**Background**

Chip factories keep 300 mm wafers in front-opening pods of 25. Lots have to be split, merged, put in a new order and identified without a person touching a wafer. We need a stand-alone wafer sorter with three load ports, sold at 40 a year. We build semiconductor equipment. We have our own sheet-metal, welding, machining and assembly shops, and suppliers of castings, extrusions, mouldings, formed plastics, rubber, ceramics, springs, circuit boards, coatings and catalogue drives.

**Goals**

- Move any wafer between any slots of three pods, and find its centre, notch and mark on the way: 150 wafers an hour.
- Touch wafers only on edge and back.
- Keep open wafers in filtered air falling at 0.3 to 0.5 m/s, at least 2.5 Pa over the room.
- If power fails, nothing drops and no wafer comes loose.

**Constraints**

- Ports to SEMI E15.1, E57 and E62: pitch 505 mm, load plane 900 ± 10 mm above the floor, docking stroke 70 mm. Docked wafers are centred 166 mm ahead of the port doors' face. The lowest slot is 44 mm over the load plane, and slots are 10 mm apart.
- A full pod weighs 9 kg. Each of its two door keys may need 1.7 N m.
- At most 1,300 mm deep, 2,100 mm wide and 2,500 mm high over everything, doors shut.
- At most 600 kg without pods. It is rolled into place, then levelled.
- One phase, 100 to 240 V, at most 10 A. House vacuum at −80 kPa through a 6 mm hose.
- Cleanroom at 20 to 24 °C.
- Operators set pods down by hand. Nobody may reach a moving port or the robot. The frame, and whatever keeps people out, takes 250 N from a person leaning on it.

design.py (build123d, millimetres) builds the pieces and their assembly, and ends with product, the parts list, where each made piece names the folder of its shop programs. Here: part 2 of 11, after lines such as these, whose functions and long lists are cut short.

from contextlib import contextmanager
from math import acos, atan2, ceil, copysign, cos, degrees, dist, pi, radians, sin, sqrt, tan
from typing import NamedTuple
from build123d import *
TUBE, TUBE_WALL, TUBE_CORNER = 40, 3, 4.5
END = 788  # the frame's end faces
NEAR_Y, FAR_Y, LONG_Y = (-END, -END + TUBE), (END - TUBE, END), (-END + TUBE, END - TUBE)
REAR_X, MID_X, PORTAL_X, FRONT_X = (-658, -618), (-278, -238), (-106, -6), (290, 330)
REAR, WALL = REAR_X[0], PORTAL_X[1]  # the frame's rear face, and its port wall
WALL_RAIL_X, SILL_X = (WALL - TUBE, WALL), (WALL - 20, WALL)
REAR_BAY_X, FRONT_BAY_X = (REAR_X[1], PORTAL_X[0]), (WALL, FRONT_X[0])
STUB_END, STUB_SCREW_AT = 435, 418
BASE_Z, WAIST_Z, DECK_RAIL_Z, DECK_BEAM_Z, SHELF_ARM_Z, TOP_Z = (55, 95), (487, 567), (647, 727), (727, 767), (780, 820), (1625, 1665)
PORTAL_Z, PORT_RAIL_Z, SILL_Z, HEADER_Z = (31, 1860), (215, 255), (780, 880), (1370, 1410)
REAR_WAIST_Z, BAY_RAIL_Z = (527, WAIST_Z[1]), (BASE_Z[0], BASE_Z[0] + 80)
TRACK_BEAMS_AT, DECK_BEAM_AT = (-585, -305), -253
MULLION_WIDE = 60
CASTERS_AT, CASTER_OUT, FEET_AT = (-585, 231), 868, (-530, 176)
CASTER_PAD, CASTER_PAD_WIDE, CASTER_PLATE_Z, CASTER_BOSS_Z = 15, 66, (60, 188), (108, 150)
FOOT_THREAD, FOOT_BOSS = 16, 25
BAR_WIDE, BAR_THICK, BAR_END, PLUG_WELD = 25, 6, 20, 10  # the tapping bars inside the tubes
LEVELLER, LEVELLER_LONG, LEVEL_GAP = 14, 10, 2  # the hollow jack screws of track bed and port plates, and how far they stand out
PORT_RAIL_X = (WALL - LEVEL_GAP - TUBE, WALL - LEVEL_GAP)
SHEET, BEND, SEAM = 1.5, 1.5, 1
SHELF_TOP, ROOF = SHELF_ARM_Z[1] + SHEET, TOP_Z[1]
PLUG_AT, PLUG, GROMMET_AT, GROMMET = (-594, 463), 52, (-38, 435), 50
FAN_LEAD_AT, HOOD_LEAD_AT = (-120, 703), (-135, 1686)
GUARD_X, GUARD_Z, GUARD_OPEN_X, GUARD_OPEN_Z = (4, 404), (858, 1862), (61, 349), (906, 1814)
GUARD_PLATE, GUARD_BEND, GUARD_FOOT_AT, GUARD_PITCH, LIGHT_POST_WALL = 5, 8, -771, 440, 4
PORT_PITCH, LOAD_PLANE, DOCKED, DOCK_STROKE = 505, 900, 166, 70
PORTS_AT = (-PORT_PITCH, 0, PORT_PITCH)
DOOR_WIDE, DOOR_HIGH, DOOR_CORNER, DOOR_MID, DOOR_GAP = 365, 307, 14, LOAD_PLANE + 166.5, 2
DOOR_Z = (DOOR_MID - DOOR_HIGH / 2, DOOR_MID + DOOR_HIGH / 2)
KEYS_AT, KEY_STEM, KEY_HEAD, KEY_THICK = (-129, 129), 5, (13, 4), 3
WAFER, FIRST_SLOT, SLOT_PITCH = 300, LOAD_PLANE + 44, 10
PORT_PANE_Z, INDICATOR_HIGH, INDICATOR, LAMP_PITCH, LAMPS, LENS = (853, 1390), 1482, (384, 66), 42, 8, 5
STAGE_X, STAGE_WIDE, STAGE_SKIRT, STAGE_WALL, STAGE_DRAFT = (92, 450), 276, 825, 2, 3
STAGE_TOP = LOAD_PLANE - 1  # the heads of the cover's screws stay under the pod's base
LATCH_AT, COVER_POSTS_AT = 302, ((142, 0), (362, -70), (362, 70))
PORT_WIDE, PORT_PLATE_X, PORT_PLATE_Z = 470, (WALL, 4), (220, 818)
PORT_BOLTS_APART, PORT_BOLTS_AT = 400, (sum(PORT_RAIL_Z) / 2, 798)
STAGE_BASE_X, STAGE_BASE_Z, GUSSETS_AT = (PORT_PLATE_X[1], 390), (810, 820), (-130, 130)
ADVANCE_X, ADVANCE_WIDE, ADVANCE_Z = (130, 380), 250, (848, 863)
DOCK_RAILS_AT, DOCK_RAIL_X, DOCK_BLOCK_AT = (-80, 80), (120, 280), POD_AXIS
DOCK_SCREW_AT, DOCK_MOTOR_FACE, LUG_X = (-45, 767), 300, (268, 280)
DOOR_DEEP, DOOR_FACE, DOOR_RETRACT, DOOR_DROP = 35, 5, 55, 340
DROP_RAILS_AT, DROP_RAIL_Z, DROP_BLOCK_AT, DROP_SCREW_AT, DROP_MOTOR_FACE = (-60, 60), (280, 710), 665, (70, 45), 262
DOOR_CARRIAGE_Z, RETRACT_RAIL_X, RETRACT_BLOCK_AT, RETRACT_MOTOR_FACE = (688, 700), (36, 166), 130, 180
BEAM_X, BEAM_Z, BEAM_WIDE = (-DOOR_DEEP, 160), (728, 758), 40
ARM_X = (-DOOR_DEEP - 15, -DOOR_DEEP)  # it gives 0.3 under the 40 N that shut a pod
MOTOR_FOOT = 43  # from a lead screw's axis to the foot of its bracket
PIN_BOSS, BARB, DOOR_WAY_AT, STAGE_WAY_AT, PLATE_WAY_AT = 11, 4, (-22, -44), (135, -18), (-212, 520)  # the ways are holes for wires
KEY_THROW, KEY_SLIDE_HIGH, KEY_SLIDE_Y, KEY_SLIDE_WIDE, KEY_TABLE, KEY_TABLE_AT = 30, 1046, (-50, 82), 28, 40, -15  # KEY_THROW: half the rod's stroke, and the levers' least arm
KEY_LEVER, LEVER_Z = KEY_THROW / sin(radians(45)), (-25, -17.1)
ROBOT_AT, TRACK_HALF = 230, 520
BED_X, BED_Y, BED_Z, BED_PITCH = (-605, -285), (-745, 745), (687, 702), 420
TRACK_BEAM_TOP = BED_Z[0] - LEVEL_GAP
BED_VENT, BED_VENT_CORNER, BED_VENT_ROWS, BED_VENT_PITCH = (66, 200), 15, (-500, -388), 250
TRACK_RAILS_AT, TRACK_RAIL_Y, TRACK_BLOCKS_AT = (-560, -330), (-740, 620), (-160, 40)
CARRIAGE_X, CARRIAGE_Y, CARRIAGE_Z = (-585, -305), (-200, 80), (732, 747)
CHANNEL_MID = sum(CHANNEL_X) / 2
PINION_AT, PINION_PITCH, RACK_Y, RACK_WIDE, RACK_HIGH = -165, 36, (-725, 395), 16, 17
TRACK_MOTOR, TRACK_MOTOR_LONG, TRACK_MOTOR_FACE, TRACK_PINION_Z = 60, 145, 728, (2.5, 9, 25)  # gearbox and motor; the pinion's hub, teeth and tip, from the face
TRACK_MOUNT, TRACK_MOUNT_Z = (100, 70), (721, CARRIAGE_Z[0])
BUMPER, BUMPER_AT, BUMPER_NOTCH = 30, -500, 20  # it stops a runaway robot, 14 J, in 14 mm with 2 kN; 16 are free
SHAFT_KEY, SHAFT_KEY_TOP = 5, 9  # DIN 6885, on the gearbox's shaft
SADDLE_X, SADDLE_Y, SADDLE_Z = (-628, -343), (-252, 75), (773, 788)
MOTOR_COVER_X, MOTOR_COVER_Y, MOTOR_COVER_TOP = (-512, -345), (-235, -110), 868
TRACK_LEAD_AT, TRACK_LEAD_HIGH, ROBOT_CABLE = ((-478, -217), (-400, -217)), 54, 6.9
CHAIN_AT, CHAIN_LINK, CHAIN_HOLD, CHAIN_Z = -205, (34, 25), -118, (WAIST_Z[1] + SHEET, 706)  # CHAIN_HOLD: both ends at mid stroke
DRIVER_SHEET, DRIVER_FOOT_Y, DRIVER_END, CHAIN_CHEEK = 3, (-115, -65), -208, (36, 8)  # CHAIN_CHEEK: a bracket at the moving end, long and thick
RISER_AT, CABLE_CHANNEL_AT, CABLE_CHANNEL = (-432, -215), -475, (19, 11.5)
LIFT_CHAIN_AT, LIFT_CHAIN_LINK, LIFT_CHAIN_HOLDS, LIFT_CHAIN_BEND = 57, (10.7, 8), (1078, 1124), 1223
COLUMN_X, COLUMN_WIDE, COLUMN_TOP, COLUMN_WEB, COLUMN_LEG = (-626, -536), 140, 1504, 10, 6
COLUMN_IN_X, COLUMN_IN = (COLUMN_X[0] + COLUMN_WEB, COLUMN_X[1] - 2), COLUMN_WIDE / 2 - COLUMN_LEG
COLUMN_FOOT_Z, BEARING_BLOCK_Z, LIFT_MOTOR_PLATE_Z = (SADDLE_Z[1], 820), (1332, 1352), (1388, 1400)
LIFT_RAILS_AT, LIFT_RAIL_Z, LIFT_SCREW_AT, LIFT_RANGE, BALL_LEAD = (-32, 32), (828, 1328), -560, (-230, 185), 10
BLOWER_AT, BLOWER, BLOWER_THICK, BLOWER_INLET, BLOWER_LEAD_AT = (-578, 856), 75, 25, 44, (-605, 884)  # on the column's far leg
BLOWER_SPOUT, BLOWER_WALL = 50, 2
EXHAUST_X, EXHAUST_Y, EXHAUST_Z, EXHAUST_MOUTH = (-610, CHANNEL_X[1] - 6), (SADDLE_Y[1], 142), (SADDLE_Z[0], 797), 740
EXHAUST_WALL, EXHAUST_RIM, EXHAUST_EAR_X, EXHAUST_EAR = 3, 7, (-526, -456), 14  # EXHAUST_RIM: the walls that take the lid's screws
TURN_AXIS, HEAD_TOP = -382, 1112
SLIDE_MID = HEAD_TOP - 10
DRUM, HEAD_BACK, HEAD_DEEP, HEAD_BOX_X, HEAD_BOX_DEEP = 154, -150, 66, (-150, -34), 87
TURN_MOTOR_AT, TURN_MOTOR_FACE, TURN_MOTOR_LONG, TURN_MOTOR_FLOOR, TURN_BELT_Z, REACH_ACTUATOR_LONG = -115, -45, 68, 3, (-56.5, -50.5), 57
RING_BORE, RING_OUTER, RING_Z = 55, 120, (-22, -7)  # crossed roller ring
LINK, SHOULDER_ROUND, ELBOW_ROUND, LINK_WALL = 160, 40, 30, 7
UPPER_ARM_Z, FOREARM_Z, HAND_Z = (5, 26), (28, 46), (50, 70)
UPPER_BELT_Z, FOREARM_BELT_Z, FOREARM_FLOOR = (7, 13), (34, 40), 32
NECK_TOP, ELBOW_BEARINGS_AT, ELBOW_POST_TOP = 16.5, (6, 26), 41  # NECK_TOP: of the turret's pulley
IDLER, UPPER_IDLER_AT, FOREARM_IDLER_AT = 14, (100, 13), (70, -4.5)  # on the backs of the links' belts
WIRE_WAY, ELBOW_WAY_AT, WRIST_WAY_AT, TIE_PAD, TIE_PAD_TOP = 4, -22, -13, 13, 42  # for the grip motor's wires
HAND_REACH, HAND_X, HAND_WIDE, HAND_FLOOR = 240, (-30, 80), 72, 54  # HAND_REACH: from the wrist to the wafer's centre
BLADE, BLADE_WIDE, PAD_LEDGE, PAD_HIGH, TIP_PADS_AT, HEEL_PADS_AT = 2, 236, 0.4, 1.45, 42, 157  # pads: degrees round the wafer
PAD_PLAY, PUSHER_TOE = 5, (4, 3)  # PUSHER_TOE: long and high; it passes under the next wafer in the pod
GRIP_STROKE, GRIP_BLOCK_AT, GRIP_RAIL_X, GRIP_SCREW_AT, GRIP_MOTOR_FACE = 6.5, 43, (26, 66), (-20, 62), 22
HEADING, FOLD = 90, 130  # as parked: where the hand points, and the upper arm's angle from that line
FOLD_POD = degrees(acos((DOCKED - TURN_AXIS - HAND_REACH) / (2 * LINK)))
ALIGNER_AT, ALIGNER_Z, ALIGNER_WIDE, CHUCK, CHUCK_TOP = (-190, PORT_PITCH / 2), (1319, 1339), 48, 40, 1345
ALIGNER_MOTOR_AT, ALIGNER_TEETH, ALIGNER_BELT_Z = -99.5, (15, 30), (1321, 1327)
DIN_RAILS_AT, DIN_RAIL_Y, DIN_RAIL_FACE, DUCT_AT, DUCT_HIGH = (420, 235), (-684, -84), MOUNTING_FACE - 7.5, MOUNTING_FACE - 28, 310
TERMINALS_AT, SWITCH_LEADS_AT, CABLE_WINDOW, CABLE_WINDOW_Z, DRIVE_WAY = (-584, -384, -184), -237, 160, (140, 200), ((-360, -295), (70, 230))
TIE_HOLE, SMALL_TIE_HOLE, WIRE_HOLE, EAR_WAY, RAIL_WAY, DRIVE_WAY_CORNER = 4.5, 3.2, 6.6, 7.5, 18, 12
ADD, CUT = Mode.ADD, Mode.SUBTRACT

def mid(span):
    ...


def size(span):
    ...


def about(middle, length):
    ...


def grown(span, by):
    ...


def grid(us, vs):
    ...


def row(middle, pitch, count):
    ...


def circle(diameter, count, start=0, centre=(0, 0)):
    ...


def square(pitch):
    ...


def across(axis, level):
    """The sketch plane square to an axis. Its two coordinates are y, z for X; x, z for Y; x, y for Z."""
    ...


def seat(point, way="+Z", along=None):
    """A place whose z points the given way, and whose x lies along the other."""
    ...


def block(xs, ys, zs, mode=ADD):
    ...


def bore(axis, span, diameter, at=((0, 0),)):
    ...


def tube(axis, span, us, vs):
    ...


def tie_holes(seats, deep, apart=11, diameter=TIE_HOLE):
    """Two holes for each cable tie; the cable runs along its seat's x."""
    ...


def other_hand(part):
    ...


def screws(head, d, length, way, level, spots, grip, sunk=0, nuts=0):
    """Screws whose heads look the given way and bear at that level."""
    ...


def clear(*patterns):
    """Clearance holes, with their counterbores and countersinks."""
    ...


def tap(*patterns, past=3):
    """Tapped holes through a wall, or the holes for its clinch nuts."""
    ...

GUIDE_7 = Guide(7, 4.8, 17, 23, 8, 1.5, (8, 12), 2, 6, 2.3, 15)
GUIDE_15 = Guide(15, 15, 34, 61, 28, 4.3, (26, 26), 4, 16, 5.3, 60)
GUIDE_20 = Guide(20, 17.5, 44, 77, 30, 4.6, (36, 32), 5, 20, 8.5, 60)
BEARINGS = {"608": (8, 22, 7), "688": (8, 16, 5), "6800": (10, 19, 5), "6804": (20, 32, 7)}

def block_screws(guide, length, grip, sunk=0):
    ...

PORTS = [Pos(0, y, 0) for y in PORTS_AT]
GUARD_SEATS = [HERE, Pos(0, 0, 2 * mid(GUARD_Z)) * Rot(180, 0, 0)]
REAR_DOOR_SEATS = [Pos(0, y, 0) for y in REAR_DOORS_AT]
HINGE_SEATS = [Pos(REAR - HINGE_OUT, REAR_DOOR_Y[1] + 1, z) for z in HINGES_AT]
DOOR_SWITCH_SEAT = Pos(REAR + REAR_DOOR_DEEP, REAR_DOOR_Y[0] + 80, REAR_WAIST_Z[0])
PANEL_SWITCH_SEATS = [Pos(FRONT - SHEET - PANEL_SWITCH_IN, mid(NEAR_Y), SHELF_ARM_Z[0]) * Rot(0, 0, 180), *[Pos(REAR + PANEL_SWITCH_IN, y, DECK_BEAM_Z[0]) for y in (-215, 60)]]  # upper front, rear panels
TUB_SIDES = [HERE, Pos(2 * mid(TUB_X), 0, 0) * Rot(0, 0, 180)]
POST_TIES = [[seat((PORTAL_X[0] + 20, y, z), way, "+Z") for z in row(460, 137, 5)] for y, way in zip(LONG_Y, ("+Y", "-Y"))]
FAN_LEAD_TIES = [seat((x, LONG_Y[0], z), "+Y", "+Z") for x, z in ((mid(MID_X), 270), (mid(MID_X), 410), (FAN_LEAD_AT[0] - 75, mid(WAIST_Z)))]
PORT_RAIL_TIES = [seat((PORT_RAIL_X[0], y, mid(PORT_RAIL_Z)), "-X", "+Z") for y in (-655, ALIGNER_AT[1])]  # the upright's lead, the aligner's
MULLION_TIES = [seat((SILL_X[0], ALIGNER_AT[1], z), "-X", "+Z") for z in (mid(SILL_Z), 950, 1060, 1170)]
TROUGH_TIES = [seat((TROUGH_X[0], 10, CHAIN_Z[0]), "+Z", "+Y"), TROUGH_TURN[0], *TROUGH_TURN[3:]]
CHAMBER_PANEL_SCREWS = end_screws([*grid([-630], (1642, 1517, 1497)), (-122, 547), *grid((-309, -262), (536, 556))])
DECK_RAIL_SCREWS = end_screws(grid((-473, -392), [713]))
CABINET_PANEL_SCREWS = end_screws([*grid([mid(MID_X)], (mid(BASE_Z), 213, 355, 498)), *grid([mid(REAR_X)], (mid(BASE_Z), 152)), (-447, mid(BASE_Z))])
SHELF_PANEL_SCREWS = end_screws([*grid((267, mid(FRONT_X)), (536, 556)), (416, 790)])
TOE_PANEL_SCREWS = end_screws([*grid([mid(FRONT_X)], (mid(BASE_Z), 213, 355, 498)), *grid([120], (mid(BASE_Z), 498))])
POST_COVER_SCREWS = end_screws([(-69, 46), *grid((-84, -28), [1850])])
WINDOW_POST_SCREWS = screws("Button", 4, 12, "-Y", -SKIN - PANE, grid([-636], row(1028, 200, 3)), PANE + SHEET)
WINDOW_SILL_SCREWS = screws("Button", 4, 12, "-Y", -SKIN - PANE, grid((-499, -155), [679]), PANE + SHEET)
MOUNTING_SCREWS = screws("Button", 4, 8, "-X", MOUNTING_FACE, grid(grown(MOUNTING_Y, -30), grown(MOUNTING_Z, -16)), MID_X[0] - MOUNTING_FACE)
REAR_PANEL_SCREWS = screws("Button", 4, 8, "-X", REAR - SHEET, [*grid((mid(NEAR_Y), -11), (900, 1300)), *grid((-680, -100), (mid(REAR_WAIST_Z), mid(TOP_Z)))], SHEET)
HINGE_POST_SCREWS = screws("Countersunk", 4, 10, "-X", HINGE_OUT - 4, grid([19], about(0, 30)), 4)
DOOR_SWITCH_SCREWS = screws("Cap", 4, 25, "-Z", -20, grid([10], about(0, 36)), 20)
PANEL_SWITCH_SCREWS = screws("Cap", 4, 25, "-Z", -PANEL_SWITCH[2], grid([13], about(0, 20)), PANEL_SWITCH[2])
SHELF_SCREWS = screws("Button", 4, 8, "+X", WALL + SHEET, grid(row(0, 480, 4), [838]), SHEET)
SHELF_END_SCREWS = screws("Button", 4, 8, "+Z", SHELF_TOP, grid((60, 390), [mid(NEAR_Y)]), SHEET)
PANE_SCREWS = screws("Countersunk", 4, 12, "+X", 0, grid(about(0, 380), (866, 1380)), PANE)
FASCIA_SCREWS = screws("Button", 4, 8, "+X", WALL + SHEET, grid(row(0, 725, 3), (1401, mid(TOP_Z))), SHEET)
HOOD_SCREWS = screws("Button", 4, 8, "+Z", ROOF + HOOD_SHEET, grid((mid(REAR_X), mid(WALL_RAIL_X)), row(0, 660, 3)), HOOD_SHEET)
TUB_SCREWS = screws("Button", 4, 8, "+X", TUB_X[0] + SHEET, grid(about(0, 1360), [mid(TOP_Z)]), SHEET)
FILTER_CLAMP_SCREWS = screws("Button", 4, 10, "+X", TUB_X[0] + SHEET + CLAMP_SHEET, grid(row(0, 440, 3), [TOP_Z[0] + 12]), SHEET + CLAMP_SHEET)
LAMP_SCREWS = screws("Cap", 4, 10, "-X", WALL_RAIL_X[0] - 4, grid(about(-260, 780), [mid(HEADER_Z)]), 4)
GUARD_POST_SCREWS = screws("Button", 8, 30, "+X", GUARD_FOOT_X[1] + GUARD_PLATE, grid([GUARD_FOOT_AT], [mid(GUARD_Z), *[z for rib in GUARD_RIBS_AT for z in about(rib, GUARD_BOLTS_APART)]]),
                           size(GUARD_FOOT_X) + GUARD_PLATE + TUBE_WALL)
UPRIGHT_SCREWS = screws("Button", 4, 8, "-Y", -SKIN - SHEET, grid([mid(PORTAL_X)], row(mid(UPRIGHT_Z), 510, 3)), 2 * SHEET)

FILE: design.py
# The switchgear: width, height, depth, then the rail and the y of each copy.
SWITCHGEAR = {
    "Main breaker": (36, 85, 70, 0, [-630]),
    "Line filter": (50, 90, 60, 0, [-582]),
    "Motor supply": (86, 125, 128, 0, [-504]),
    "Control supply": (63, 125, 114, 0, [-419]),
    "Contactor": (45, 78, 90, 0, [-350, -300]),
    "Guard terminals": (27, 100, 60, 0, [-258]),
    "Safety relay": (67.5, 100, 115, 0, [-208]),
    "Fuse module": (72, 90, 70, 0, [-123]),
    "Servo drive": (32, 130, 95, 0, [109, 159, 209]),
    "Motor fuse module": (72, 90, 70, 0, [264]),
    "Input output module": (110, 100, 70, 0, [359]),
    "Network switch": (30, 115, 70, 0, [434]),
    "Controller": (190, 120, 80, 0, [559]),
    "Pressure sensor": (26, 90, 70, 0, [669]),
    "Terminal block": (156, 50, 45, 1, [*TERMINALS_AT, -TERMINALS_AT[-1]]),
    "Zone contactor": (45, 58, 60, 1, row(384, 50, 4)),
    "Brake chopper": (70, 58, 90, 1, [559]),
}
# Their fronts: pitch and number of the terminals, then (width, height, how far proud) and places of each toggle, vent, jack and lamp.
JACK, STATUS_LAMP = (12, 9, -2), (3, 3, 0.5)  # JACK: the mouth of an RJ45 socket
JACKS_AT = {"Network switch": grid([0], row(0, 17, 5)), "Controller": grid((-40, -15), [0]), "Input output module": grid([-20], (-17, 0))}
RAIL_FRONTS = {
    "Main breaker": (18, 2, ((30, 8, 9), [(0, 6)])),
    "Line filter": (8, 6),
    "Motor supply": (9, 6, ((66, 3, -2), grid([0], row(-6, 9, 8))), (STATUS_LAMP, [(28, 38)])),
    "Control supply": (9, 5, ((46, 3, -2), grid([0], row(-6, 9, 8))), (STATUS_LAMP, [(18, 38)])),
    "Guard terminals": (6.2, 4, ((23, 4, -4), [(0, 0)])),
    "Contactor": (7, 6, ((14, 10, 3), [(0, 0)])),
    "Safety relay": (5, 12, (STATUS_LAMP, grid([-20], row(0, 9, 6)))),
    "Fuse module": (8, 8, ((5, 8, 1.5), grid(row(0, 8, 8), [8]))),
    "Motor fuse module": (8, 8, ((5, 8, 1.5), grid(row(0, 8, 8), [8]))),
    "Servo drive": (3.5, 8, ((20, 12, -1), [(0, 36)]), ((22, 3, -2), grid([0], row(-16, 9, 6)))),
    "Input output module": (5, 20, (STATUS_LAMP, grid(row(22, 7, 8), about(0, 40))), (JACK, JACKS_AT["Input output module"])),
    "Network switch": (5, 3, (JACK, JACKS_AT["Network switch"])),
    "Controller": (5, 16, (JACK, JACKS_AT["Controller"]), ((4, 76, -8), grid(row(46, 9, 9), [0]))),
    "Pressure sensor": (5, 3, ((18, 12, -1), [(0, 12)])),
    "Zone contactor": (7, 6, ((14, 10, 3), [(0, 0)])),
    "Brake chopper": (8, 2, ((4, 24, -8), grid(row(0, 9, 7), [0]))),
    "Terminal block": (5.2, 30, ((150, 4, -4), [(0, 0)])),
}
DECKS, DECK_PITCH = {"Safety relay": 2, "Fuse module": 2, "Motor fuse module": 2, "Servo drive": 2, "Controller": 2, "Terminal block": 3, "Guard terminals": 4}, 7  # rows of terminals a side


def terminal_mouths(name):
    """Where the wires enter a unit's top or bottom: x from the rail's face, y from its middle."""
    return [(x, y) for y in row(0, *RAIL_FRONTS[name][:2]) for x in row(DUCT_AT - DIN_RAIL_FACE, DECK_PITCH, DECKS.get(name, 1))]


# ---------------------------------------------------------------- places and screw patterns: a port
DOCK_RAIL_SEATS = [Pos(mid(DOCK_RAIL_X), y, STAGE_BASE_Z[1]) for y in DOCK_RAILS_AT]
DOCK_BLOCK_SEATS = [Pos(DOCK_BLOCK_AT, y, STAGE_BASE_Z[1]) for y in DOCK_RAILS_AT]
DROP_RAIL_SEATS = [seat((PORT_PLATE_X[1], y, mid(DROP_RAIL_Z)), "+X", "+Z") for y in DROP_RAILS_AT]
DROP_BLOCK_SEATS = [seat((PORT_PLATE_X[1], y, DROP_BLOCK_AT), "+X", "+Z") for y in DROP_RAILS_AT]
RETRACT_RAIL_SEAT, RETRACT_BLOCK_SEAT = Pos(mid(RETRACT_RAIL_X), 0, DOOR_CARRIAGE_Z[1]), Pos(RETRACT_BLOCK_AT, 0, DOOR_CARRIAGE_Z[1])
KEY_SLIDE_SEAT = seat((-DOOR_FACE - 2, 0, KEY_SLIDE_HIGH), "-X")
DOCK_MOTOR_SEAT, DOCK_NUT_SEAT = seat((DOCK_MOTOR_FACE, *DOCK_SCREW_AT), "-X", "+Z"), seat((LUG_X[1], *DOCK_SCREW_AT), "-X", "+Z")
RETRACT_MOTOR_SEAT, RETRACT_NUT_SEAT = seat((RETRACT_MOTOR_FACE, 0, mid(BEAM_Z)), "-X", "-Z"), seat((BEAM_X[1], 0, mid(BEAM_Z)), "-X", "-Z")
DROP_MOTOR_SEAT, DROP_NUT_SEAT = Pos(*DROP_SCREW_AT, DROP_MOTOR_FACE), Pos(*DROP_SCREW_AT, DOOR_CARRIAGE_Z[0])
KEY_SEATS = [seat((0, y, DOOR_MID), "+X") for y in KEYS_AT]
LEVER_SEATS = [at * Rot(0, 0, -135) for at in KEY_SEATS]  # x runs out to the lever's pin
LATCH_SEAT = Pos(LATCH_AT, 0, ADVANCE_Z[1])
LATCH_FACE, LATCH_PIN_AT, LATCH_PIN = 26, 30, (2, 12)  # the motor's face and the cross pin, over that seat
VALVE_SEAT, CHUCK_VALVE_SEAT = (seat((PORT_PLATE_X[1], y, 245), "+X") for y in (-140, 140))  # the chuck's sits on the middle port
VALVE_PORTS = [seat((-24, 0, 20), "-X"), seat((24, 0, 20), "+X"), seat((12, 0, 44))]  # in, on to the next, out
VALVE_LEAD = seat((-12, 0, 34))
DROP_SENSOR_SEATS = [seat((PORT_PLATE_X[1], DROP_RAILS_AT[0] - GUIDE_15.wide / 2 - 7, z), "+X", "-Z") for z in (DROP_BLOCK_AT + 29, DROP_BLOCK_AT - DOOR_DROP - 29)]  # they see the block's ends: door up, door down
PROTRUSION_SEAT, REFLECTOR_SEAT = seat((WALL, 0, 1275), "-X"), seat((WALL, 0, 893), "-X")  # the beam falls across the opening
SMALL_SENSOR = (26, 11, 12)
SMALL_SENSOR_LEAD = seat((0, -SMALL_SENSOR[1] / 2, SMALL_SENSOR[2] / 2), "-Y")
PORT_BOARD_Y, PORT_BOARD_Z = (-230, -120), (310, 470)
PORT_BOARD_SPOTS = grid(grown(PORT_BOARD_Y, -5), grown(PORT_BOARD_Z, -5))
PORT_BOARD_LANDS = [*grid(grown(PORT_BOARD_Y, -5), [mid(PORT_BOARD_Z)]), *grid([mid(PORT_BOARD_Y)], grown(PORT_BOARD_Z, -5))]
PORT_BOARD_SEAT, INDICATOR_BOARD_SEAT = seat((PORT_PLATE_X[1], mid(PORT_BOARD_Y), mid(PORT_BOARD_Z)), "+X"), seat((WALL - LENS - 1.6, 0, INDICATOR_HIGH), "+X")
PLATE_TIES = [seat((PORT_PLATE_X[1], y, z), "+X", "+Z") for y, z in ((-165, 530), (-102, 530), (-188, 570), (-188, 690), (-216, 272))]
PLATE_BACK_TIES = [seat((WALL, 222, z), "-X", "+Z") for z in row(535, 115, 4)]  # the aligner's harness climbs the middle port
BASE_TIES = [*[seat((*spot, STAGE_BASE_Z[0]), "-Z") for spot in ((110, -108), (200, -95), (288, -88))], seat((178, STAGE_WAY_AT[1], STAGE_BASE_Z[1]))]
ADVANCE_TIES = [seat((270, 36, ADVANCE_Z[0]), "-Z"), seat((268, 0, ADVANCE_Z[1])), *[seat((276, y, ADVANCE_Z[1]), "+Z", "+Y") for y in about(0, 136)]]
DOOR_CARRIAGE_TIE = seat((114, -82, mid(DOOR_CARRIAGE_Z)), "-Y", "+Z")  # these three go round an edge
BEAM_TIES = [seat((x, -BEAM_WIDE / 2, mid(BEAM_Z)), "-Y") for x in (75, -10)]
ARM_TIES = [seat((mid(ARM_X), -40, z), "-Y", "+Z") for z in (810, 865)]
EDGE_BRIDGE = Pos(0, 0, -6)
CORNER_HOLES, CORNER_HOLE_DEEP = [seat((118, -74, mid(DOOR_CARRIAGE_Z)), "+X"), seat((110, -82, mid(DOOR_CARRIAGE_Z)), "-Y")], 11  # they cross, for the carriage's tie


def edge_holes(seats, axis, span):
    """One hole beside the edge for each cable tie."""
    bore(axis, span, TIE_HOLE, [tuple(across(axis, 0).to_local_coords((at * EDGE_BRIDGE).position))[:2] for at in seats])


def stop_seats(guide, runner, stroke, pin):
    """Two pins beside a rail, which the block meets at the ends of its stroke."""
    return [runner * Pos(x, (guide.wide - pin) / 2 - 0.5, 0) for x in grown(stroke, (guide.long + pin) / 2)]


DROP_STOPS = stop_seats(GUIDE_15, DROP_BLOCK_SEATS[0], (-DOOR_DROP, 0), 6)
RETRACT_STOPS = stop_seats(GUIDE_15, RETRACT_BLOCK_SEAT, (-DOOR_RETRACT, 0), 6)

PORT_SCREWS = screws("Cap", 6, 20, "+X", PORT_PLATE_X[1], grid(about(0, PORT_BOLTS_APART), PORT_BOLTS_AT[1:]), size(PORT_PLATE_X) + TUBE_WALL)
PORT_FOOT_SCREWS = screws("Cap", 6, 20, "+X", PORT_RAIL_X[1] + LEVELLER_LONG, grid(about(0, PORT_BOLTS_APART), PORT_BOLTS_AT[:1]), LEVELLER_LONG + TUBE_WALL)
GUSSET_BACK_SCREWS = screws("Countersunk", 5, 20, "-X", WALL, grid([0], (640, 765)), 10)
GUSSET_TOP_SCREWS = screws("Countersunk", 5, 20, "+Z", STAGE_BASE_Z[1], grid((50, 300), [0]), 10)
GUSSET_SEATS = [Pos(0, y, 0) for y in GUSSETS_AT]
DROP_BRACKET_SCREWS = screws("Cap", 5, 20, "-X", WALL, grid(about(DROP_SCREW_AT[1], 40), [DROP_MOTOR_FACE + 6]), 10)
DROP_MOTOR_SCREWS = screws("Cap", 4, 16, "+Z", 12, square(47), 12)
BALL_NUT_SCREWS = screws("Cap", 4, 20, "-Z", -10, [*circle(32, 2, 60), *circle(32, 2, 120)], 10)
STEPPER_SCREWS = screws("Cap", 3, 12, "+Z", 8, square(31), 8)
MOTOR_BRACKET_SCREWS = screws("Countersunk", 4, 20, "+X", MOTOR_FOOT + 10, grid(about(0, 24), [4]), 10)
RETRACT_BRACKET_SCREWS = screws("Countersunk", 4, 20, "+X", MOTOR_FOOT + 12, grid(about(0, 24), [4]), 12).at(RETRACT_MOTOR_SEAT)
LEAD_NUT_SCREWS = screws("Cap", 3, 10, "-Z", -3.5, circle(16, 2), 3.5)
LUG_SCREWS = screws("Cap", 4, 25, "+Z", ADVANCE_Z[1], grid([mid(LUG_X)], about(DOCK_SCREW_AT[0], 13)), 15)
ADVANCE_SCREWS = block_screws(GUIDE_15, 20, 15).at(*DOCK_BLOCK_SEATS)
DOOR_CARRIAGE_SCREWS = block_screws(GUIDE_15, 16, 12).at(*DROP_BLOCK_SEATS)
BEAM_SCREWS = block_screws(GUIDE_15, 25, 20, 10).at(RETRACT_BLOCK_SEAT)
ARM_FOOT_SCREWS = screws("Cap", 5, 20, "-X", BEAM_X[0] - 10, grid(about(0, 24), about(mid(BEAM_Z), 16)), 10, size(ARM_X) - 10)
ARM_DOWELS = [seat((BEAM_X[0], y, mid(BEAM_Z)), "-X") for y in about(0, 32)]  # they hold the keys in place within 0.2
ARM_DOOR_SCREWS = screws("Countersunk", 6, 25, "-X", ARM_X[0], grid(about(0, 56), [DOOR_Z[0] + 12]), size(ARM_X))
DOOR_COVER_SCREWS = screws("Button", 3, 6, "-X", -DOOR_DEEP - SHEET, grid(about(0, DOOR_WIDE - 12), about(1076, 230)), SHEET)
MAPPER_SCREWS = screws("Cap", 3, 16, "+Z", DOOR_Z[1] + 11, grid([-21], about(0, 48)), 11, 7)
KEY_ROD_SCREWS = screws("Button", 3, 8, "+Z", 22, grid(about(KEY_TABLE_AT, 24), [0]), 3)
KEY_SLIDE_SCREWS = screws("Cap", 3, 10, "+Z", 6, grid(grown(KEY_SLIDE_Y, -5), [0]), 6)
SMALL_STEPPER_SCREWS = screws("Cap", 2.5, 10, "+Z", 6, square(23), 6)
LEVER_SCREW = screws("Set", 5, 6, "-X", -9.5, [(0, mid(LEVER_Z))], 0)
LATCH_MOTOR_SCREWS = screws("Cap", 3, 10, "+Z", 3, grid([0], about(0, 50)), 3)
STAGE_COVER_SCREWS = screws("Button", 4, 8, "+Z", STAGE_TOP, COVER_POSTS_AT, STAGE_WALL)
VALVE_SCREWS = screws("Cap", 3, 10, "+Z", 5, grid(about(0, 60), [0]), 5)
SMALL_SENSOR_SCREWS = screws("Cap", 3, 16, "+Z", SMALL_SENSOR[2] - 1, grid(about(0, 18), [0]), SMALL_SENSOR[2] - 1, 1)
PORT_BOARD_SCREWS = screws("Button", 3, 8, "+X", PORT_PLATE_X[1] + 1.6, PORT_BOARD_SPOTS, 1.6)

# ---------------------------------------------------------------- places and screw patterns: track, robot and aligner
CARRIAGE = Pos(0, ROBOT_AT, 0)
HEAD_ON_CARRIAGE = Pos(TURN_AXIS, 0, HEAD_TOP)
HEAD = CARRIAGE * HEAD_ON_CARRIAGE
TURRET = HEAD * Rot(0, 0, HEADING)
UPPER_ARM = TURRET * Rot(0, 0, -FOLD)
ELBOW = UPPER_ARM * Pos(LINK, 0, 0)
FOREARM = ELBOW * Rot(0, 0, 2 * FOLD)
WRIST = FOREARM * Pos(LINK, 0, 0)
HAND = WRIST * Rot(0, 0, -FOLD)
ALIGNER = Pos(0, ALIGNER_AT[1], 0)
SPINDLE = Pos(*ALIGNER_AT, 0)

BED_DATUMS_AT = (TRACK_RAILS_AT[0] - GUIDE_20.rail_wide / 2, CHANNEL_MID - PINION_PITCH / 2 - RACK_WIDE)
COLUMN_DATUM_AT = LIFT_RAILS_AT[0] + GUIDE_15.rail_wide / 2
BED_VENTS_AT = grid(BED_VENT_ROWS, row(-55, BED_VENT_PITCH, 5))
TRACK_RAIL_SEATS = [seat((x, mid(TRACK_RAIL_Y), BED_Z[1]), "+Z", "+Y") for x in TRACK_RAILS_AT]
TRACK_BLOCK_SEATS = [seat((x, y, BED_Z[1]), "+Z", "+Y") for x in TRACK_RAILS_AT for y in TRACK_BLOCKS_AT]
TRACK_MOTOR_SEAT = seat((CHANNEL_MID, PINION_AT, TRACK_MOTOR_FACE), "-Z")
BUMPER_SEATS = [seat((BUMPER_AT, y, BED_Z[1]), "+Z", along) for y, along in zip(grown(CARRIAGE_Y, TRACK_HALF + BUMPER - BUMPER_NOTCH), ("+X", "-X"))]
BUMPER_SEAT = seat((0, 0, mid(CARRIAGE_Z) - BED_Z[1]), "+Y")
LIFT_RAIL_SEATS = [seat((COLUMN_IN_X[0], y, mid(LIFT_RAIL_Z)), "+X", "+Z") for y in LIFT_RAILS_AT]
LIFT_BLOCK_SEATS = [seat((COLUMN_IN_X[0], y, SLIDE_MID), "+X", "+Z") for y in LIFT_RAILS_AT]
BEARING_PAIR_Z = (BEARING_BLOCK_Z[1] - 2 * BEARINGS["608"][2], BEARING_BLOCK_Z[1])
LIFT_STOPS = stop_seats(GUIDE_15, LIFT_BLOCK_SEATS[0], LIFT_RANGE, 6)
LIFT_NUT_SEAT, LIFT_MOTOR_SEAT = Pos(LIFT_SCREW_AT, 0, SLIDE_MID - 8), seat((LIFT_SCREW_AT, 0, LIFT_MOTOR_PLATE_Z[1]), "-Z")
TURN_MOTOR_SEAT = seat((TURN_MOTOR_AT, 0, TURN_MOTOR_FACE), "-Z")
UPPER_IDLER_SEAT, FOREARM_IDLER_SEAT = seat((*UPPER_IDLER_AT, UPPER_ARM_Z[0]), "+Z", "+Y"), seat((*FOREARM_IDLER_AT, FOREARM_FLOOR), "+Z", "+Y")
UPPER_ARM_CLIP, UPPER_ARM_TIE = seat((38, 0, UPPER_ARM_Z[1] - 4), "-Z"), Pos(112, -5, UPPER_ARM_Z[0])
FOREARM_TIES = [Pos(x, LINK_WALL - ELBOW_ROUND + TIE_PAD / 2, TIE_PAD_TOP) for x in (40, 100)]
HAND_TIE = seat((0, 20, HAND_FLOOR), "+Z", "+Y")
GRIP_RAIL_SEAT, GRIP_BLOCK_SEAT = Pos(mid(GRIP_RAIL_X), 0, HAND_FLOOR), Pos(GRIP_BLOCK_AT, 0, HAND_FLOOR)
GRIP_STOPS = stop_seats(GUIDE_7, GRIP_BLOCK_SEAT, (0, GRIP_STROKE), 3)
GRIP_MOTOR_SEAT = seat((GRIP_MOTOR_FACE, *GRIP_SCREW_AT), "+X")
PAD_SEATS = [Pos(HAND_REACH, 0, HAND_FLOOR + BLADE) * Rot(0, 0, side * turn) * Pos(WAFER / 2 + play, 0, 0) for turn, play in ((TIP_PADS_AT, 0), (HEEL_PADS_AT, PAD_PLAY)) for side in (-1, 1)]
ALIGNER_MOTOR_SEAT = Pos(ALIGNER_MOTOR_AT, 0, ALIGNER_Z[0] - 10)
REACH_SWING = FOLD - FOLD_POD + 2
TRACK_SOCKET, LIFT_SOCKET = Pos(*TRACK_LEAD_AT[1], 806), seat((LIFT_SCREW_AT - 40, 0, 1480), "-Z")
TRACK_ENCODER_SOCKET, LIFT_ENCODER_SOCKET = seat((CHANNEL_MID - 4, PINION_AT - 38, 850), "-X"), seat((LIFT_SCREW_AT - 40, 17, 1486), "-Z")
HEAD_BOARD_X, HEAD_BOARD_Y, HEAD_BOARD_LEVEL = (-140, -60), (-30, 30), -HEAD_BOX_DEEP + 7
HEAD_BOARD_SEAT = Pos(mid(HEAD_BOARD_X), 0, HEAD_BOARD_LEVEL)
CHAIN_SEAT, LIFT_CHAIN_SEAT = TROUGH_TIES[-1], seat((COLUMN_IN_X[0], LIFT_CHAIN_AT, LIFT_CHAIN_HOLDS[0]), "+X", "+Z")
CHAIN_BEND = (TRACK_HALF + ROBOT_AT) / 2 + 20  # from the fixed end to the bend's centre
DRIVER_TIES = [seat((CHAIN_AT, CHAIN_HOLD, CHAIN_Z[1]), "-Z", "+Y"), seat((-268, DRIVER_END + 11, CHAIN_Z[1] + DRIVER_SHEET))]
CHAIN_BRACKET_SEATS = [seat((x, CHAIN_HOLD + CHAIN_CHEEK[0] / 2, CHAIN_Z[1]), "+Z", "+Y") for x in about(CHAIN_AT, CHAIN_LINK[0] + CHAIN_CHEEK[1] + 0.6)]
CARRIAGE_TIE = seat((-358, CARRIAGE_Y[0], mid(CARRIAGE_Z)), "-Y")
SADDLE_TIES = [seat((x, y, SADDLE_Z[1] - CABLE_CHANNEL[1]), "+Z", along) for x, y, along in ((CABLE_CHANNEL_AT, -80, "+Y"), (-525, 0, "-X"))]
COLUMN_TIES = [seat((COLUMN_IN_X[0], 0, z), "+X", "+Z") for z in row(1070, 123, 5)]
COLUMN_IN_Y, LIFT_SCREW_SPOT = about(0, 2 * COLUMN_IN), [(LIFT_SCREW_AT, 0)]
SLIDE_TIE = seat((COLUMN_IN_X[0] + GUIDE_15.high, LIFT_CHAIN_AT, LIFT_CHAIN_HOLDS[1]), "-X", "+Z")
SLIDE_TIE_HOLES = [(Pos(0, -4, 0) * SLIDE_TIE, 9), (seat((COLUMN_IN_X[0] + GUIDE_15.high + 6, COLUMN_IN_Y[1] - 2, LIFT_CHAIN_HOLDS[1]), "+Y"), 12)]  # mouth and depth: they cross
HEAD_COVER_TIE, HEAD_BOX_TIE = Pos(-64, 0, -HEAD_DEEP), Pos(HEAD_BOX_X[1] - 12, 0, -HEAD_BOX_DEEP + 3)
CORNER_TIES = [*[seat((COLUMN_IN_X[0], LIFT_CHAIN_AT, z), "+X", "+Z") for z in (850, 965)], LIFT_CHAIN_SEAT]

CHAIN_SCREWS = screws("Button", 4, 8, "+Z", 3, grid([20], about(0, CHAIN_LINK[0] + 10)), 3, nuts=SHEET)
CHAIN_BRACKET_SCREWS = screws("Button", 4, 12, "+Z", DRIVER_SHEET, grid(about(0, 22), [0]), DRIVER_SHEET)
LIFT_CHAIN_SCREW = screws("Countersunk", 3, 16, "-Y", LIFT_CHAIN_AT - COLUMN_WIDE / 2, [(10, LIFT_CHAIN_LINK[1] + 4)], COLUMN_LEG)
SLIDE_BACK, SLIDE_Z, LIFT_BRACKET_Y = COLUMN_IN_X[0] + GUIDE_15.high, about(SLIDE_MID, 80), about(LIFT_CHAIN_AT - LIFT_CHAIN_LINK[0] / 2 - 4.8, 9)
LIFT_BRACKET_SCREW = screws("Countersunk", 3, 10, "+Z", SLIDE_Z[1] + 3, [(SLIDE_BACK + 6, mid(LIFT_BRACKET_Y))], 3)
DRIVER_SCREWS = screws("Button", 5, 12, "+Z", CARRIAGE_Z[1] + DRIVER_SHEET, grid([CARRIAGE_X[1] - 8], grown(DRIVER_FOOT_Y, -10)), DRIVER_SHEET)
BED_SCREWS = screws("Cap", 6, 20, "+Z", TRACK_BEAM_TOP + LEVELLER_LONG, grid(TRACK_BEAMS_AT, row(0, BED_PITCH, 4)), LEVELLER_LONG + TUBE_WALL)
RACK_SCREWS = screws("Cap", 5, 20, "+Z", BED_Z[1] + 11, grid([CHANNEL_MID - PINION_PITCH / 2 - RACK_WIDE / 2], row(mid(RACK_Y), 250, 5)), 11, 6)
BUMPER_SCREWS = screws("Cap", 6, 25, "+Z", 14, grid(about(0, 36), [-7.5]), 14)
CARRIAGE_SCREWS = block_screws(GUIDE_20, 14, 9, 6).at(*TRACK_BLOCK_SEATS)
TRACK_MOTOR_SCREWS = screws("Countersunk", 5, 16, "+Z", TRACK_MOTOR_FACE - TRACK_MOUNT_Z[0], circle(52, 4, 45), TRACK_MOTOR_FACE - TRACK_MOUNT_Z[0])
TRACK_MOUNT_SCREWS = screws("Cap", 5, 20, "+Z", CARRIAGE_Z[0] + 9, grid(about(CHANNEL_MID, TRACK_MOUNT[0] - 18), about(PINION_AT, 44)), 9, 6)
TRACK_PINION_SCREW = screws("Set", 4, 5, "+X", SHAFT_KEY_TOP + 5, [(0, mid(TRACK_PINION_Z))], -2)
SADDLE_SCREWS = screws("Cap", 8, 45, "+Z", SADDLE_Z[0] + 6, grid(about(CHANNEL_MID, 32), (-115, 55)), SADDLE_Z[0] + 6 - CARRIAGE_Z[1], 9)
MOTOR_COVER_SCREWS = screws("Button", 4, 8, "+Z", SADDLE_Z[1] + SHEET, zip(grown(MOTOR_COVER_X, -15), grown(MOTOR_COVER_Y, 9)), SHEET)
REAR_DECK_SCREWS = screws("Button", 4, 8, "+Z", DECK_BEAM_Z[1] + SHEET, grid([mid(REAR_X)], row(0, 440, 4)), SHEET)
FRONT_DECK_SCREWS = screws("Button", 4, 8, "+Z", DECK_BEAM_Z[1] + SHEET, grid([DECK_BEAM_AT], row(-55, 260, 6)), SHEET)
COLUMN_FOOT_SCREWS = screws("Cap", 8, 20, "-Z", SADDLE_Z[0] + 9, grid((-596, -552), about(0, 60)), 6, 9)
COLUMN_SIDE_SCREWS = [screws("Countersunk", 5, 16, "-Y", -COLUMN_WIDE / 2, grid((-602, -552), [mid(zs)]), COLUMN_LEG) for zs in (COLUMN_FOOT_Z, BEARING_BLOCK_Z, LIFT_MOTOR_PLATE_Z)]
COLUMN_CAP_SCREWS = screws("Button", 4, 12, "+Z", COLUMN_TOP + 4, grid([COLUMN_X[0] + 5], about(0, 100)), 4)
COLUMN_STRIP_SCREWS = screws("Button", 4, 8, "+X", COLUMN_IN_X[1] + SHEET, grid(about(0, 80), (COLUMN_FOOT_Z[1] - 7, mid(BEARING_BLOCK_Z))), SHEET)
BLOWER_SCREWS = screws("Cap", 4, 30, "+Y", COLUMN_WIDE / 2 + BLOWER_THICK, circle(82, 2, 45, BLOWER_AT), BLOWER_THICK)
BLOWER_SPOUT_X, BLOWER_SPOUT_Y = about(BLOWER_AT[0], BLOWER_SPOUT), (SADDLE_Y[1] + 1, COLUMN_WIDE / 2 + BLOWER_THICK)
EXHAUST_SCREWS = screws("Button", 4, 20, "+Z", EXHAUST_Z[1] + SHEET, grid(grown(EXHAUST_EAR_X, -8), [EXHAUST_Y[0] - EXHAUST_EAR / 2]), EXHAUST_Z[1] + SHEET - SADDLE_Z[1])
EXHAUST_LID_SCREWS = screws("Button", 3, 8, "+Z", EXHAUST_Z[1] + SHEET, [*grid(row(mid(EXHAUST_X), 100, 3), [EXHAUST_Y[1] - EXHAUST_RIM / 2]), *grid(grown(EXHAUST_X, -EXHAUST_RIM / 2), [EXHAUST_Y[0] + 7])], SHEET)
RETAINER_SCREWS = screws("Button", 3, 8, "+Z", BEARING_BLOCK_Z[1] + 2, grid([LIFT_SCREW_AT], about(0, 34)), 2)
LIFT_MOTOR_SCREWS = screws("Cap", 4, 12, "-Z", -5, circle(46, 2, 45), 5)
SLIDE_SCREWS = block_screws(GUIDE_15, 12, 7.5, 4.5).at(*LIFT_BLOCK_SEATS)
HEAD_SCREWS = screws("Cap", 5, 20, "+X", HEAD_BACK + 12, grid(about(0, 114), (-40, 14)), 12)
RING_SCREWS = screws("Cap", 5, 16, "+Z", RING_Z[0] + 9.5, circle(105, 6, 30), 9.5, 5.5)
TURN_PULLEY_SCREWS = screws("Cap", 4, 35, "-Z", -36, circle(66, 4), 29, 22)
ACTUATOR_SCREWS = screws("Cap", 3, 16, "+Z", 4, circle(43, 4, 45), 11, NECK_TOP - 4)
TURN_MOTOR_SCREWS = screws("Button", 3, 8, "+Z", TURN_MOTOR_FLOOR, square(31), TURN_MOTOR_FLOOR)
MOTOR_PULLEY_SCREW = screws("Set", 3, 4, "+X", 6, [(0, -3)], -1)
HEAD_CAP_SCREWS = screws("Countersunk", 3, 8, "+Z", 26.5, grid([TURN_MOTOR_AT], about(0, 56)), 2.5)
HEAD_COVER_SCREWS = screws("Button", 3, 6, "-Z", -HEAD_DEEP - SHEET, circle(DRUM - 9, 4)[:2] + circle(DRUM - 9, 4)[3:], SHEET)
HEAD_BOX_SCREWS = screws("Cap", 3, 16, "-Z", -HEAD_DEEP - 11, grid((-136, -74), about(0, 72)), 11, 12)
HEAD_BOARD_SCREWS = screws("Button", 3, 6, "+Z", HEAD_BOARD_LEVEL + 1.6, grid(grown(HEAD_BOARD_X, -5), grown(HEAD_BOARD_Y, -5)), 1.6)

SHOULDER_SCREWS = screws("Countersunk", 3, 35, "+Z", UPPER_ARM_Z[1], circle(13, 3, 60), 30)
UPPER_FLOOR_SCREWS = screws("Countersunk", 3, 8, "-Z", UPPER_ARM_Z[0] - 3, [(x, side * (SHOULDER_ROUND - LINK_WALL / 2 - (SHOULDER_ROUND - ELBOW_ROUND) * x / LINK)) for x in row(LINK / 2, LINK / 2, 3) for side in (-1, 1)], 3)
UPPER_IDLER_SCREW, FOREARM_IDLER_SCREW = (screws("Button", 3, 8, "-Z", -grip, [(0, 0)], grip, sunk) for grip, sunk in ((3, 0), (2.3, 1.7)))
ELBOW_POST_SCREWS = screws("Cap", 3, 8, "-Z", -3, circle(22, 3), 5)
FOREARM_SCREWS = screws("Countersunk", 3, 10, "+Z", FOREARM_Z[0] + 4, circle(33, 3, 60), 4)
ELBOW_PULLEY_SCREW = screws("Set", 3, 4, "+X", 8, [(0, mid(FOREARM_BELT_Z))], -2)
WRIST_POST_SCREW = screws("Countersunk", 5, 12, "-Z", FOREARM_Z[0], [(0, 0)], 5)
FOREARM_LID_SCREWS = screws("Countersunk", 3, 8, "+Z", FOREARM_Z[1] + 2.5, grid(about(LINK / 2, 110), about(0, 2 * ELBOW_ROUND - LINK_WALL)), 2.5)
HAND_SCREWS = screws("Countersunk", 3, 10, "+Z", HAND_FLOOR, circle(25.5, 3), 4)
BLADE_SCREWS = screws("Button", 3, 6, "+Z", HAND_FLOOR + BLADE, grid([HAND_X[1] - 6], (-23, -12, 12, 23)), BLADE)
HAND_COVER_SCREWS = screws("Button", 3, 6, "+Z", HAND_Z[1] + SHEET, grid([34], about(0, HAND_WIDE - LINK_WALL)), SHEET)
GRIP_MOUNT_SCREWS = screws("Countersunk", 3, 8, "-Z", HAND_Z[0], grid([GRIP_MOTOR_FACE + 3], about(GRIP_SCREW_AT[0], 11)), 4)
PUSHER_SCREWS = block_screws(GUIDE_7, 4, 2, 2).at(GRIP_BLOCK_SEAT)
ALIGNER_SCREWS = screws("Cap", 4, 16, "-X", SILL_X[0] - 10, grid(about(0, 38), (1272, 1296)), 10)
ALIGNER_PLATE_SCREWS = screws("Cap", 3, 12, "-Z", ALIGNER_Z[0] - 6.5, grid((-170, -138), about(0, ALIGNER_WIDE - 8)), 6.5, 3.5)
ALIGNER_SLIDE_SCREWS = screws("Cap", 3, 16, "-Z", ALIGNER_Z[0] - 10, grid(about(ALIGNER_MOTOR_AT, 34), about(0, ALIGNER_WIDE - 8)), 10)
ALIGNER_MOTOR_SCREWS = SMALL_STEPPER_SCREWS._replace(sunk=4)
SPINDLE_PULLEY_SCREW = screws("Set", 3, 4, "+X", 7.5, [(0, mid(ALIGNER_BELT_Z))], -7)
ALIGNER_PINION_SCREW = screws("Set", 3, 3, "+X", 5, [(0, mid(ALIGNER_BELT_Z))], -2)  # it lies under the belt's teeth
EDGE_SENSOR_SCREWS = screws("Cap", 3, 16, "-Z", ALIGNER_Z[0], grid([-53], about(0, 16)), 12)
READER_SCREWS = screws("Cap", 3, 35, "-Y", -ALIGNER_WIDE / 2 - 30, grid((-60, -44), [ALIGNER_Z[0] + 6]), 30)

# Every screw that goes into the frame; each member is drilled for those that meet it. The walls are tapped M4 only:
# their four turns strip at 7 kN, and the screw breaks at 6. Ports and track are bolted M6, and the guards M8, to bars inside the tubes.
END_WALL_SCREWS = [CHAMBER_PANEL_SCREWS, DECK_RAIL_SCREWS, CABINET_PANEL_SCREWS, SHELF_PANEL_SCREWS, TOE_PANEL_SCREWS, POST_COVER_SCREWS,
                   WINDOW_POST_SCREWS, WINDOW_SILL_SCREWS, REAR_PANEL_SCREWS, SHELF_END_SCREWS]
FRAME_SCREWS = [*END_WALL_SCREWS, *[s.far() for s in END_WALL_SCREWS], UPRIGHT_SCREWS,
                MOUNTING_SCREWS.at(*REAR_DOOR_SEATS), HINGE_POST_SCREWS.at(*HINGE_SEATS).at(*REAR_DOOR_SEATS), DOOR_SWITCH_SCREWS.at(DOOR_SWITCH_SEAT).at(*REAR_DOOR_SEATS),
                SHELF_SCREWS, PANE_SCREWS.at(*PORTS), FASCIA_SCREWS, HOOD_SCREWS, TUB_SCREWS.at(*TUB_SIDES), FILTER_CLAMP_SCREWS.at(*TUB_SIDES),
                PANEL_SWITCH_SCREWS.at(*PANEL_SWITCH_SEATS), LAMP_SCREWS, REAR_DECK_SCREWS, FRONT_DECK_SCREWS, ALIGNER_SCREWS.at(ALIGNER)]
BAR_SCREWS = [PORT_SCREWS.at(*PORTS), PORT_FOOT_SCREWS.at(*PORTS), BED_SCREWS, GUARD_POST_SCREWS.at(*GUARD_SEATS)]
PLUG_WELDS = [*[seat((WALL, *spot), "+X") for spot in grid(PORTS_AT, PORT_BOLTS_AT[1:]) + grid(about(0, 2 * GUARD_FOOT_AT), about(mid(GUARD_Z), GUARD_PITCH))],
              *[seat((PORT_RAIL_X[1], y, PORT_BOLTS_AT[0]), "+X") for y in PORTS_AT], *[Pos(*spot, TRACK_BEAM_TOP) for spot in grid(TRACK_BEAMS_AT, row(0, BED_PITCH, 3))]]


# ---------------------------------------------------------------- the boards' sockets
class Socket(NamedTuple):
    """at: the middle of its pins on the board; way: where the plug comes out; turn: of its row; nets: from pin 1 on."""
    kind: str
    at: tuple
    way: str
    turn: float
    nets: str


def stepper_nets(axis):
    return f"{axis}_A1 {axis}_A2 {axis}_B1 {axis}_B2 +5V GND {axis}_EA {axis}_EB"


DRIVE_BUS, GRIP_NETS = "+48V GND CANH CANL", "GRIP_U GRIP_V GRIP_W +3V3 GND HALL1 HALL2 HALL3"
PORT_SOCKETS = {
    "J1": Socket("Micro-Fit", (-32, -68), "+Z", 0, "+48V GND +24V +24V_MOVE BUS_A BUS_B"),
    "J2": Socket("Micro-Fit", (26, -68), "+Z", 0, stepper_nets("DROP") + " +24V_MOVE BRAKE"),
    "J3": Socket("Micro-Fit", (-24, 68), "+Z", 0, stepper_nets("DOCK")),
    "J4": Socket("Micro-Fit", (24, 68), "+Z", 0, stepper_nets("RETRACT")),
    "J5": Socket("JST XH", (-48, -22), "+Z", 90, "+24V SEAT1 SEAT2 SEAT3 +24V_MOVE LATCH UNLATCH LATCHED"),
    "J6": Socket("JST XH", (48, 22), "+Z", 90, "+24V GND DOOR1 DOOR2 DOOR3 DOOR4 MAP LOCK UNLOCK LOCKED UNLOCKED +24V_MOVE"),
    "J7": Socket("JST XH", (-48, 27), "+Z", 90, "+24V GND POD1 +24V GND POD2 +24V GND DOCKED +3V3 GND SCL SDA +24V GND PROTRUDING"),
    "J8": Socket("JST XH", (-8, -64), "+Z", 0, "+24V GND HOLD RELEASE VACUUM"),
    "J9": Socket("JST XH", (48, -22), "+Z", 90, "+24V GND DOOR_UP +24V GND DOOR_DOWN"),
}
INDICATOR_SOCKETS = {"J1": Socket("JST PH", (-150, -8), "-Z", 0, "+3V3 GND SCL SDA")}
HEAD_SOCKETS = {
    "J1": Socket("JST XH", (30, 10), "+X", 90, DRIVE_BUS + " +24V"),
    "J2": Socket("JST PH", (-32, 0), "+Z", 90, DRIVE_BUS),
    "J3": Socket("JST PH", (18, 0), "+Z", 90, DRIVE_BUS),
    "J4": Socket("JST GH", (35, -10), "+X", 90, GRIP_NETS),
}


# ================================================================ frame: steel tube, MIG welded, drilled and powder coated afterwards
def frame_member(axis, xs, ys, zs):
    """A length of tube, tapped for the screws that enter it and drilled for its cable ties."""
    def mine(places, deep):
        return tuple(p for p in places if all(a < v < b for v, (a, b) in zip((p * Pos(0, 0, -deep - 1)).position, (xs, ys, zs))))

    spans = dict(X=xs, Y=ys, Z=zs)
    with BuildPart() as piece:
        tube(axis, spans.pop(axis), *spans.values())
        for s in FRAME_SCREWS:
            if places := mine(s.places, s.grip):
                tap(s._replace(places=places))
        for s in BAR_SCREWS:
            if places := mine(s.places, s.grip - TUBE_WALL):
                clear(s._replace(places=places))
                pin_holes(mine(PLUG_WELDS, 0), PLUG_WELD, TUBE_WALL)
        if places := mine([*POST_TIES[0], *POST_TIES[1], *FAN_LEAD_TIES, *PORT_RAIL_TIES, *MULLION_TIES], 0):
            tie_holes(places, TUBE_WALL)
    return piece.part


def make_near_rear_post():
    return frame_member("Z", REAR_X, NEAR_Y, (BASE_Z[0], ROOF))


def make_far_rear_post():
    return frame_member("Z", REAR_X, FAR_Y, (BASE_Z[0], ROOF))


def make_near_portal_post():
    with BuildPart() as piece:
        add(frame_member("Z", PORTAL_X, NEAR_Y, PORTAL_Z))
        bore("Y", NEAR_Y, GROMMET - 2, [GROMMET_AT])  # the upright's cables
    return piece.part


def make_far_portal_post():
    return frame_member("Z", PORTAL_X, FAR_Y, PORTAL_Z)


def make_front_post():
    return frame_member("Z", FRONT_X, NEAR_Y, (BASE_Z[0], SHELF_ARM_Z[0]))


def make_end_stud():
    return frame_member("Z", MID_X, NEAR_Y, (BASE_Z[1], WAIST_Z[0]))


def make_door_post():
    return frame_member("Z", REAR_X, about(0, TUBE), (BASE_Z[1], REAR_WAIST_Z[0]))


def make_rear_mullion():
    return frame_member("Z", (REAR, REAR + 20), about(0, TUBE), (DECK_BEAM_Z[1], TOP_Z[0]))


def make_mullion():
    return frame_member("Z", SILL_X, about(PORT_PITCH / 2, MULLION_WIDE), (SILL_Z[1], HEADER_Z[0]))


def foot_rail(xs, foot, caster):
    """It is notched for the caster's pad, which lies flush with its outer face."""
    with BuildPart() as piece:
        add(frame_member("X", xs, NEAR_Y, BASE_Z))
        bore("Z", BASE_Z, FOOT_BOSS, [(foot, mid(NEAR_Y))])
        block(about(caster, CASTER_PAD_WIDE), (-END, -END + CASTER_PAD), BASE_Z, CUT)
    return piece.part


def make_rear_foot_rail():
    return foot_rail(REAR_BAY_X, FEET_AT[0], CASTERS_AT[0])


def make_front_foot_rail():
    return foot_rail(FRONT_BAY_X, FEET_AT[1], CASTERS_AT[1])


def make_near_cabinet_rail():
    return frame_member("X", REAR_BAY_X, NEAR_Y, WAIST_Z)


def make_far_cabinet_rail():
    return other_hand(make_near_cabinet_rail())


def make_near_apron_rail():
    return frame_member("X", FRONT_BAY_X, NEAR_Y, WAIST_Z)


def make_far_apron_rail():
    return other_hand(make_near_apron_rail())


def make_near_deck_rail():
    with BuildPart() as piece:
        add(frame_member("X", REAR_BAY_X, NEAR_Y, DECK_RAIL_Z))
        bore("Y", NEAR_Y, RAIL_WAY, [FAN_LEAD_AT])
    return piece.part


def make_far_deck_rail():
    return frame_member("X", REAR_BAY_X, FAR_Y, DECK_RAIL_Z)


def make_near_shelf_arm():
    return frame_member("X", (WALL, STUB_END), NEAR_Y, SHELF_ARM_Z)
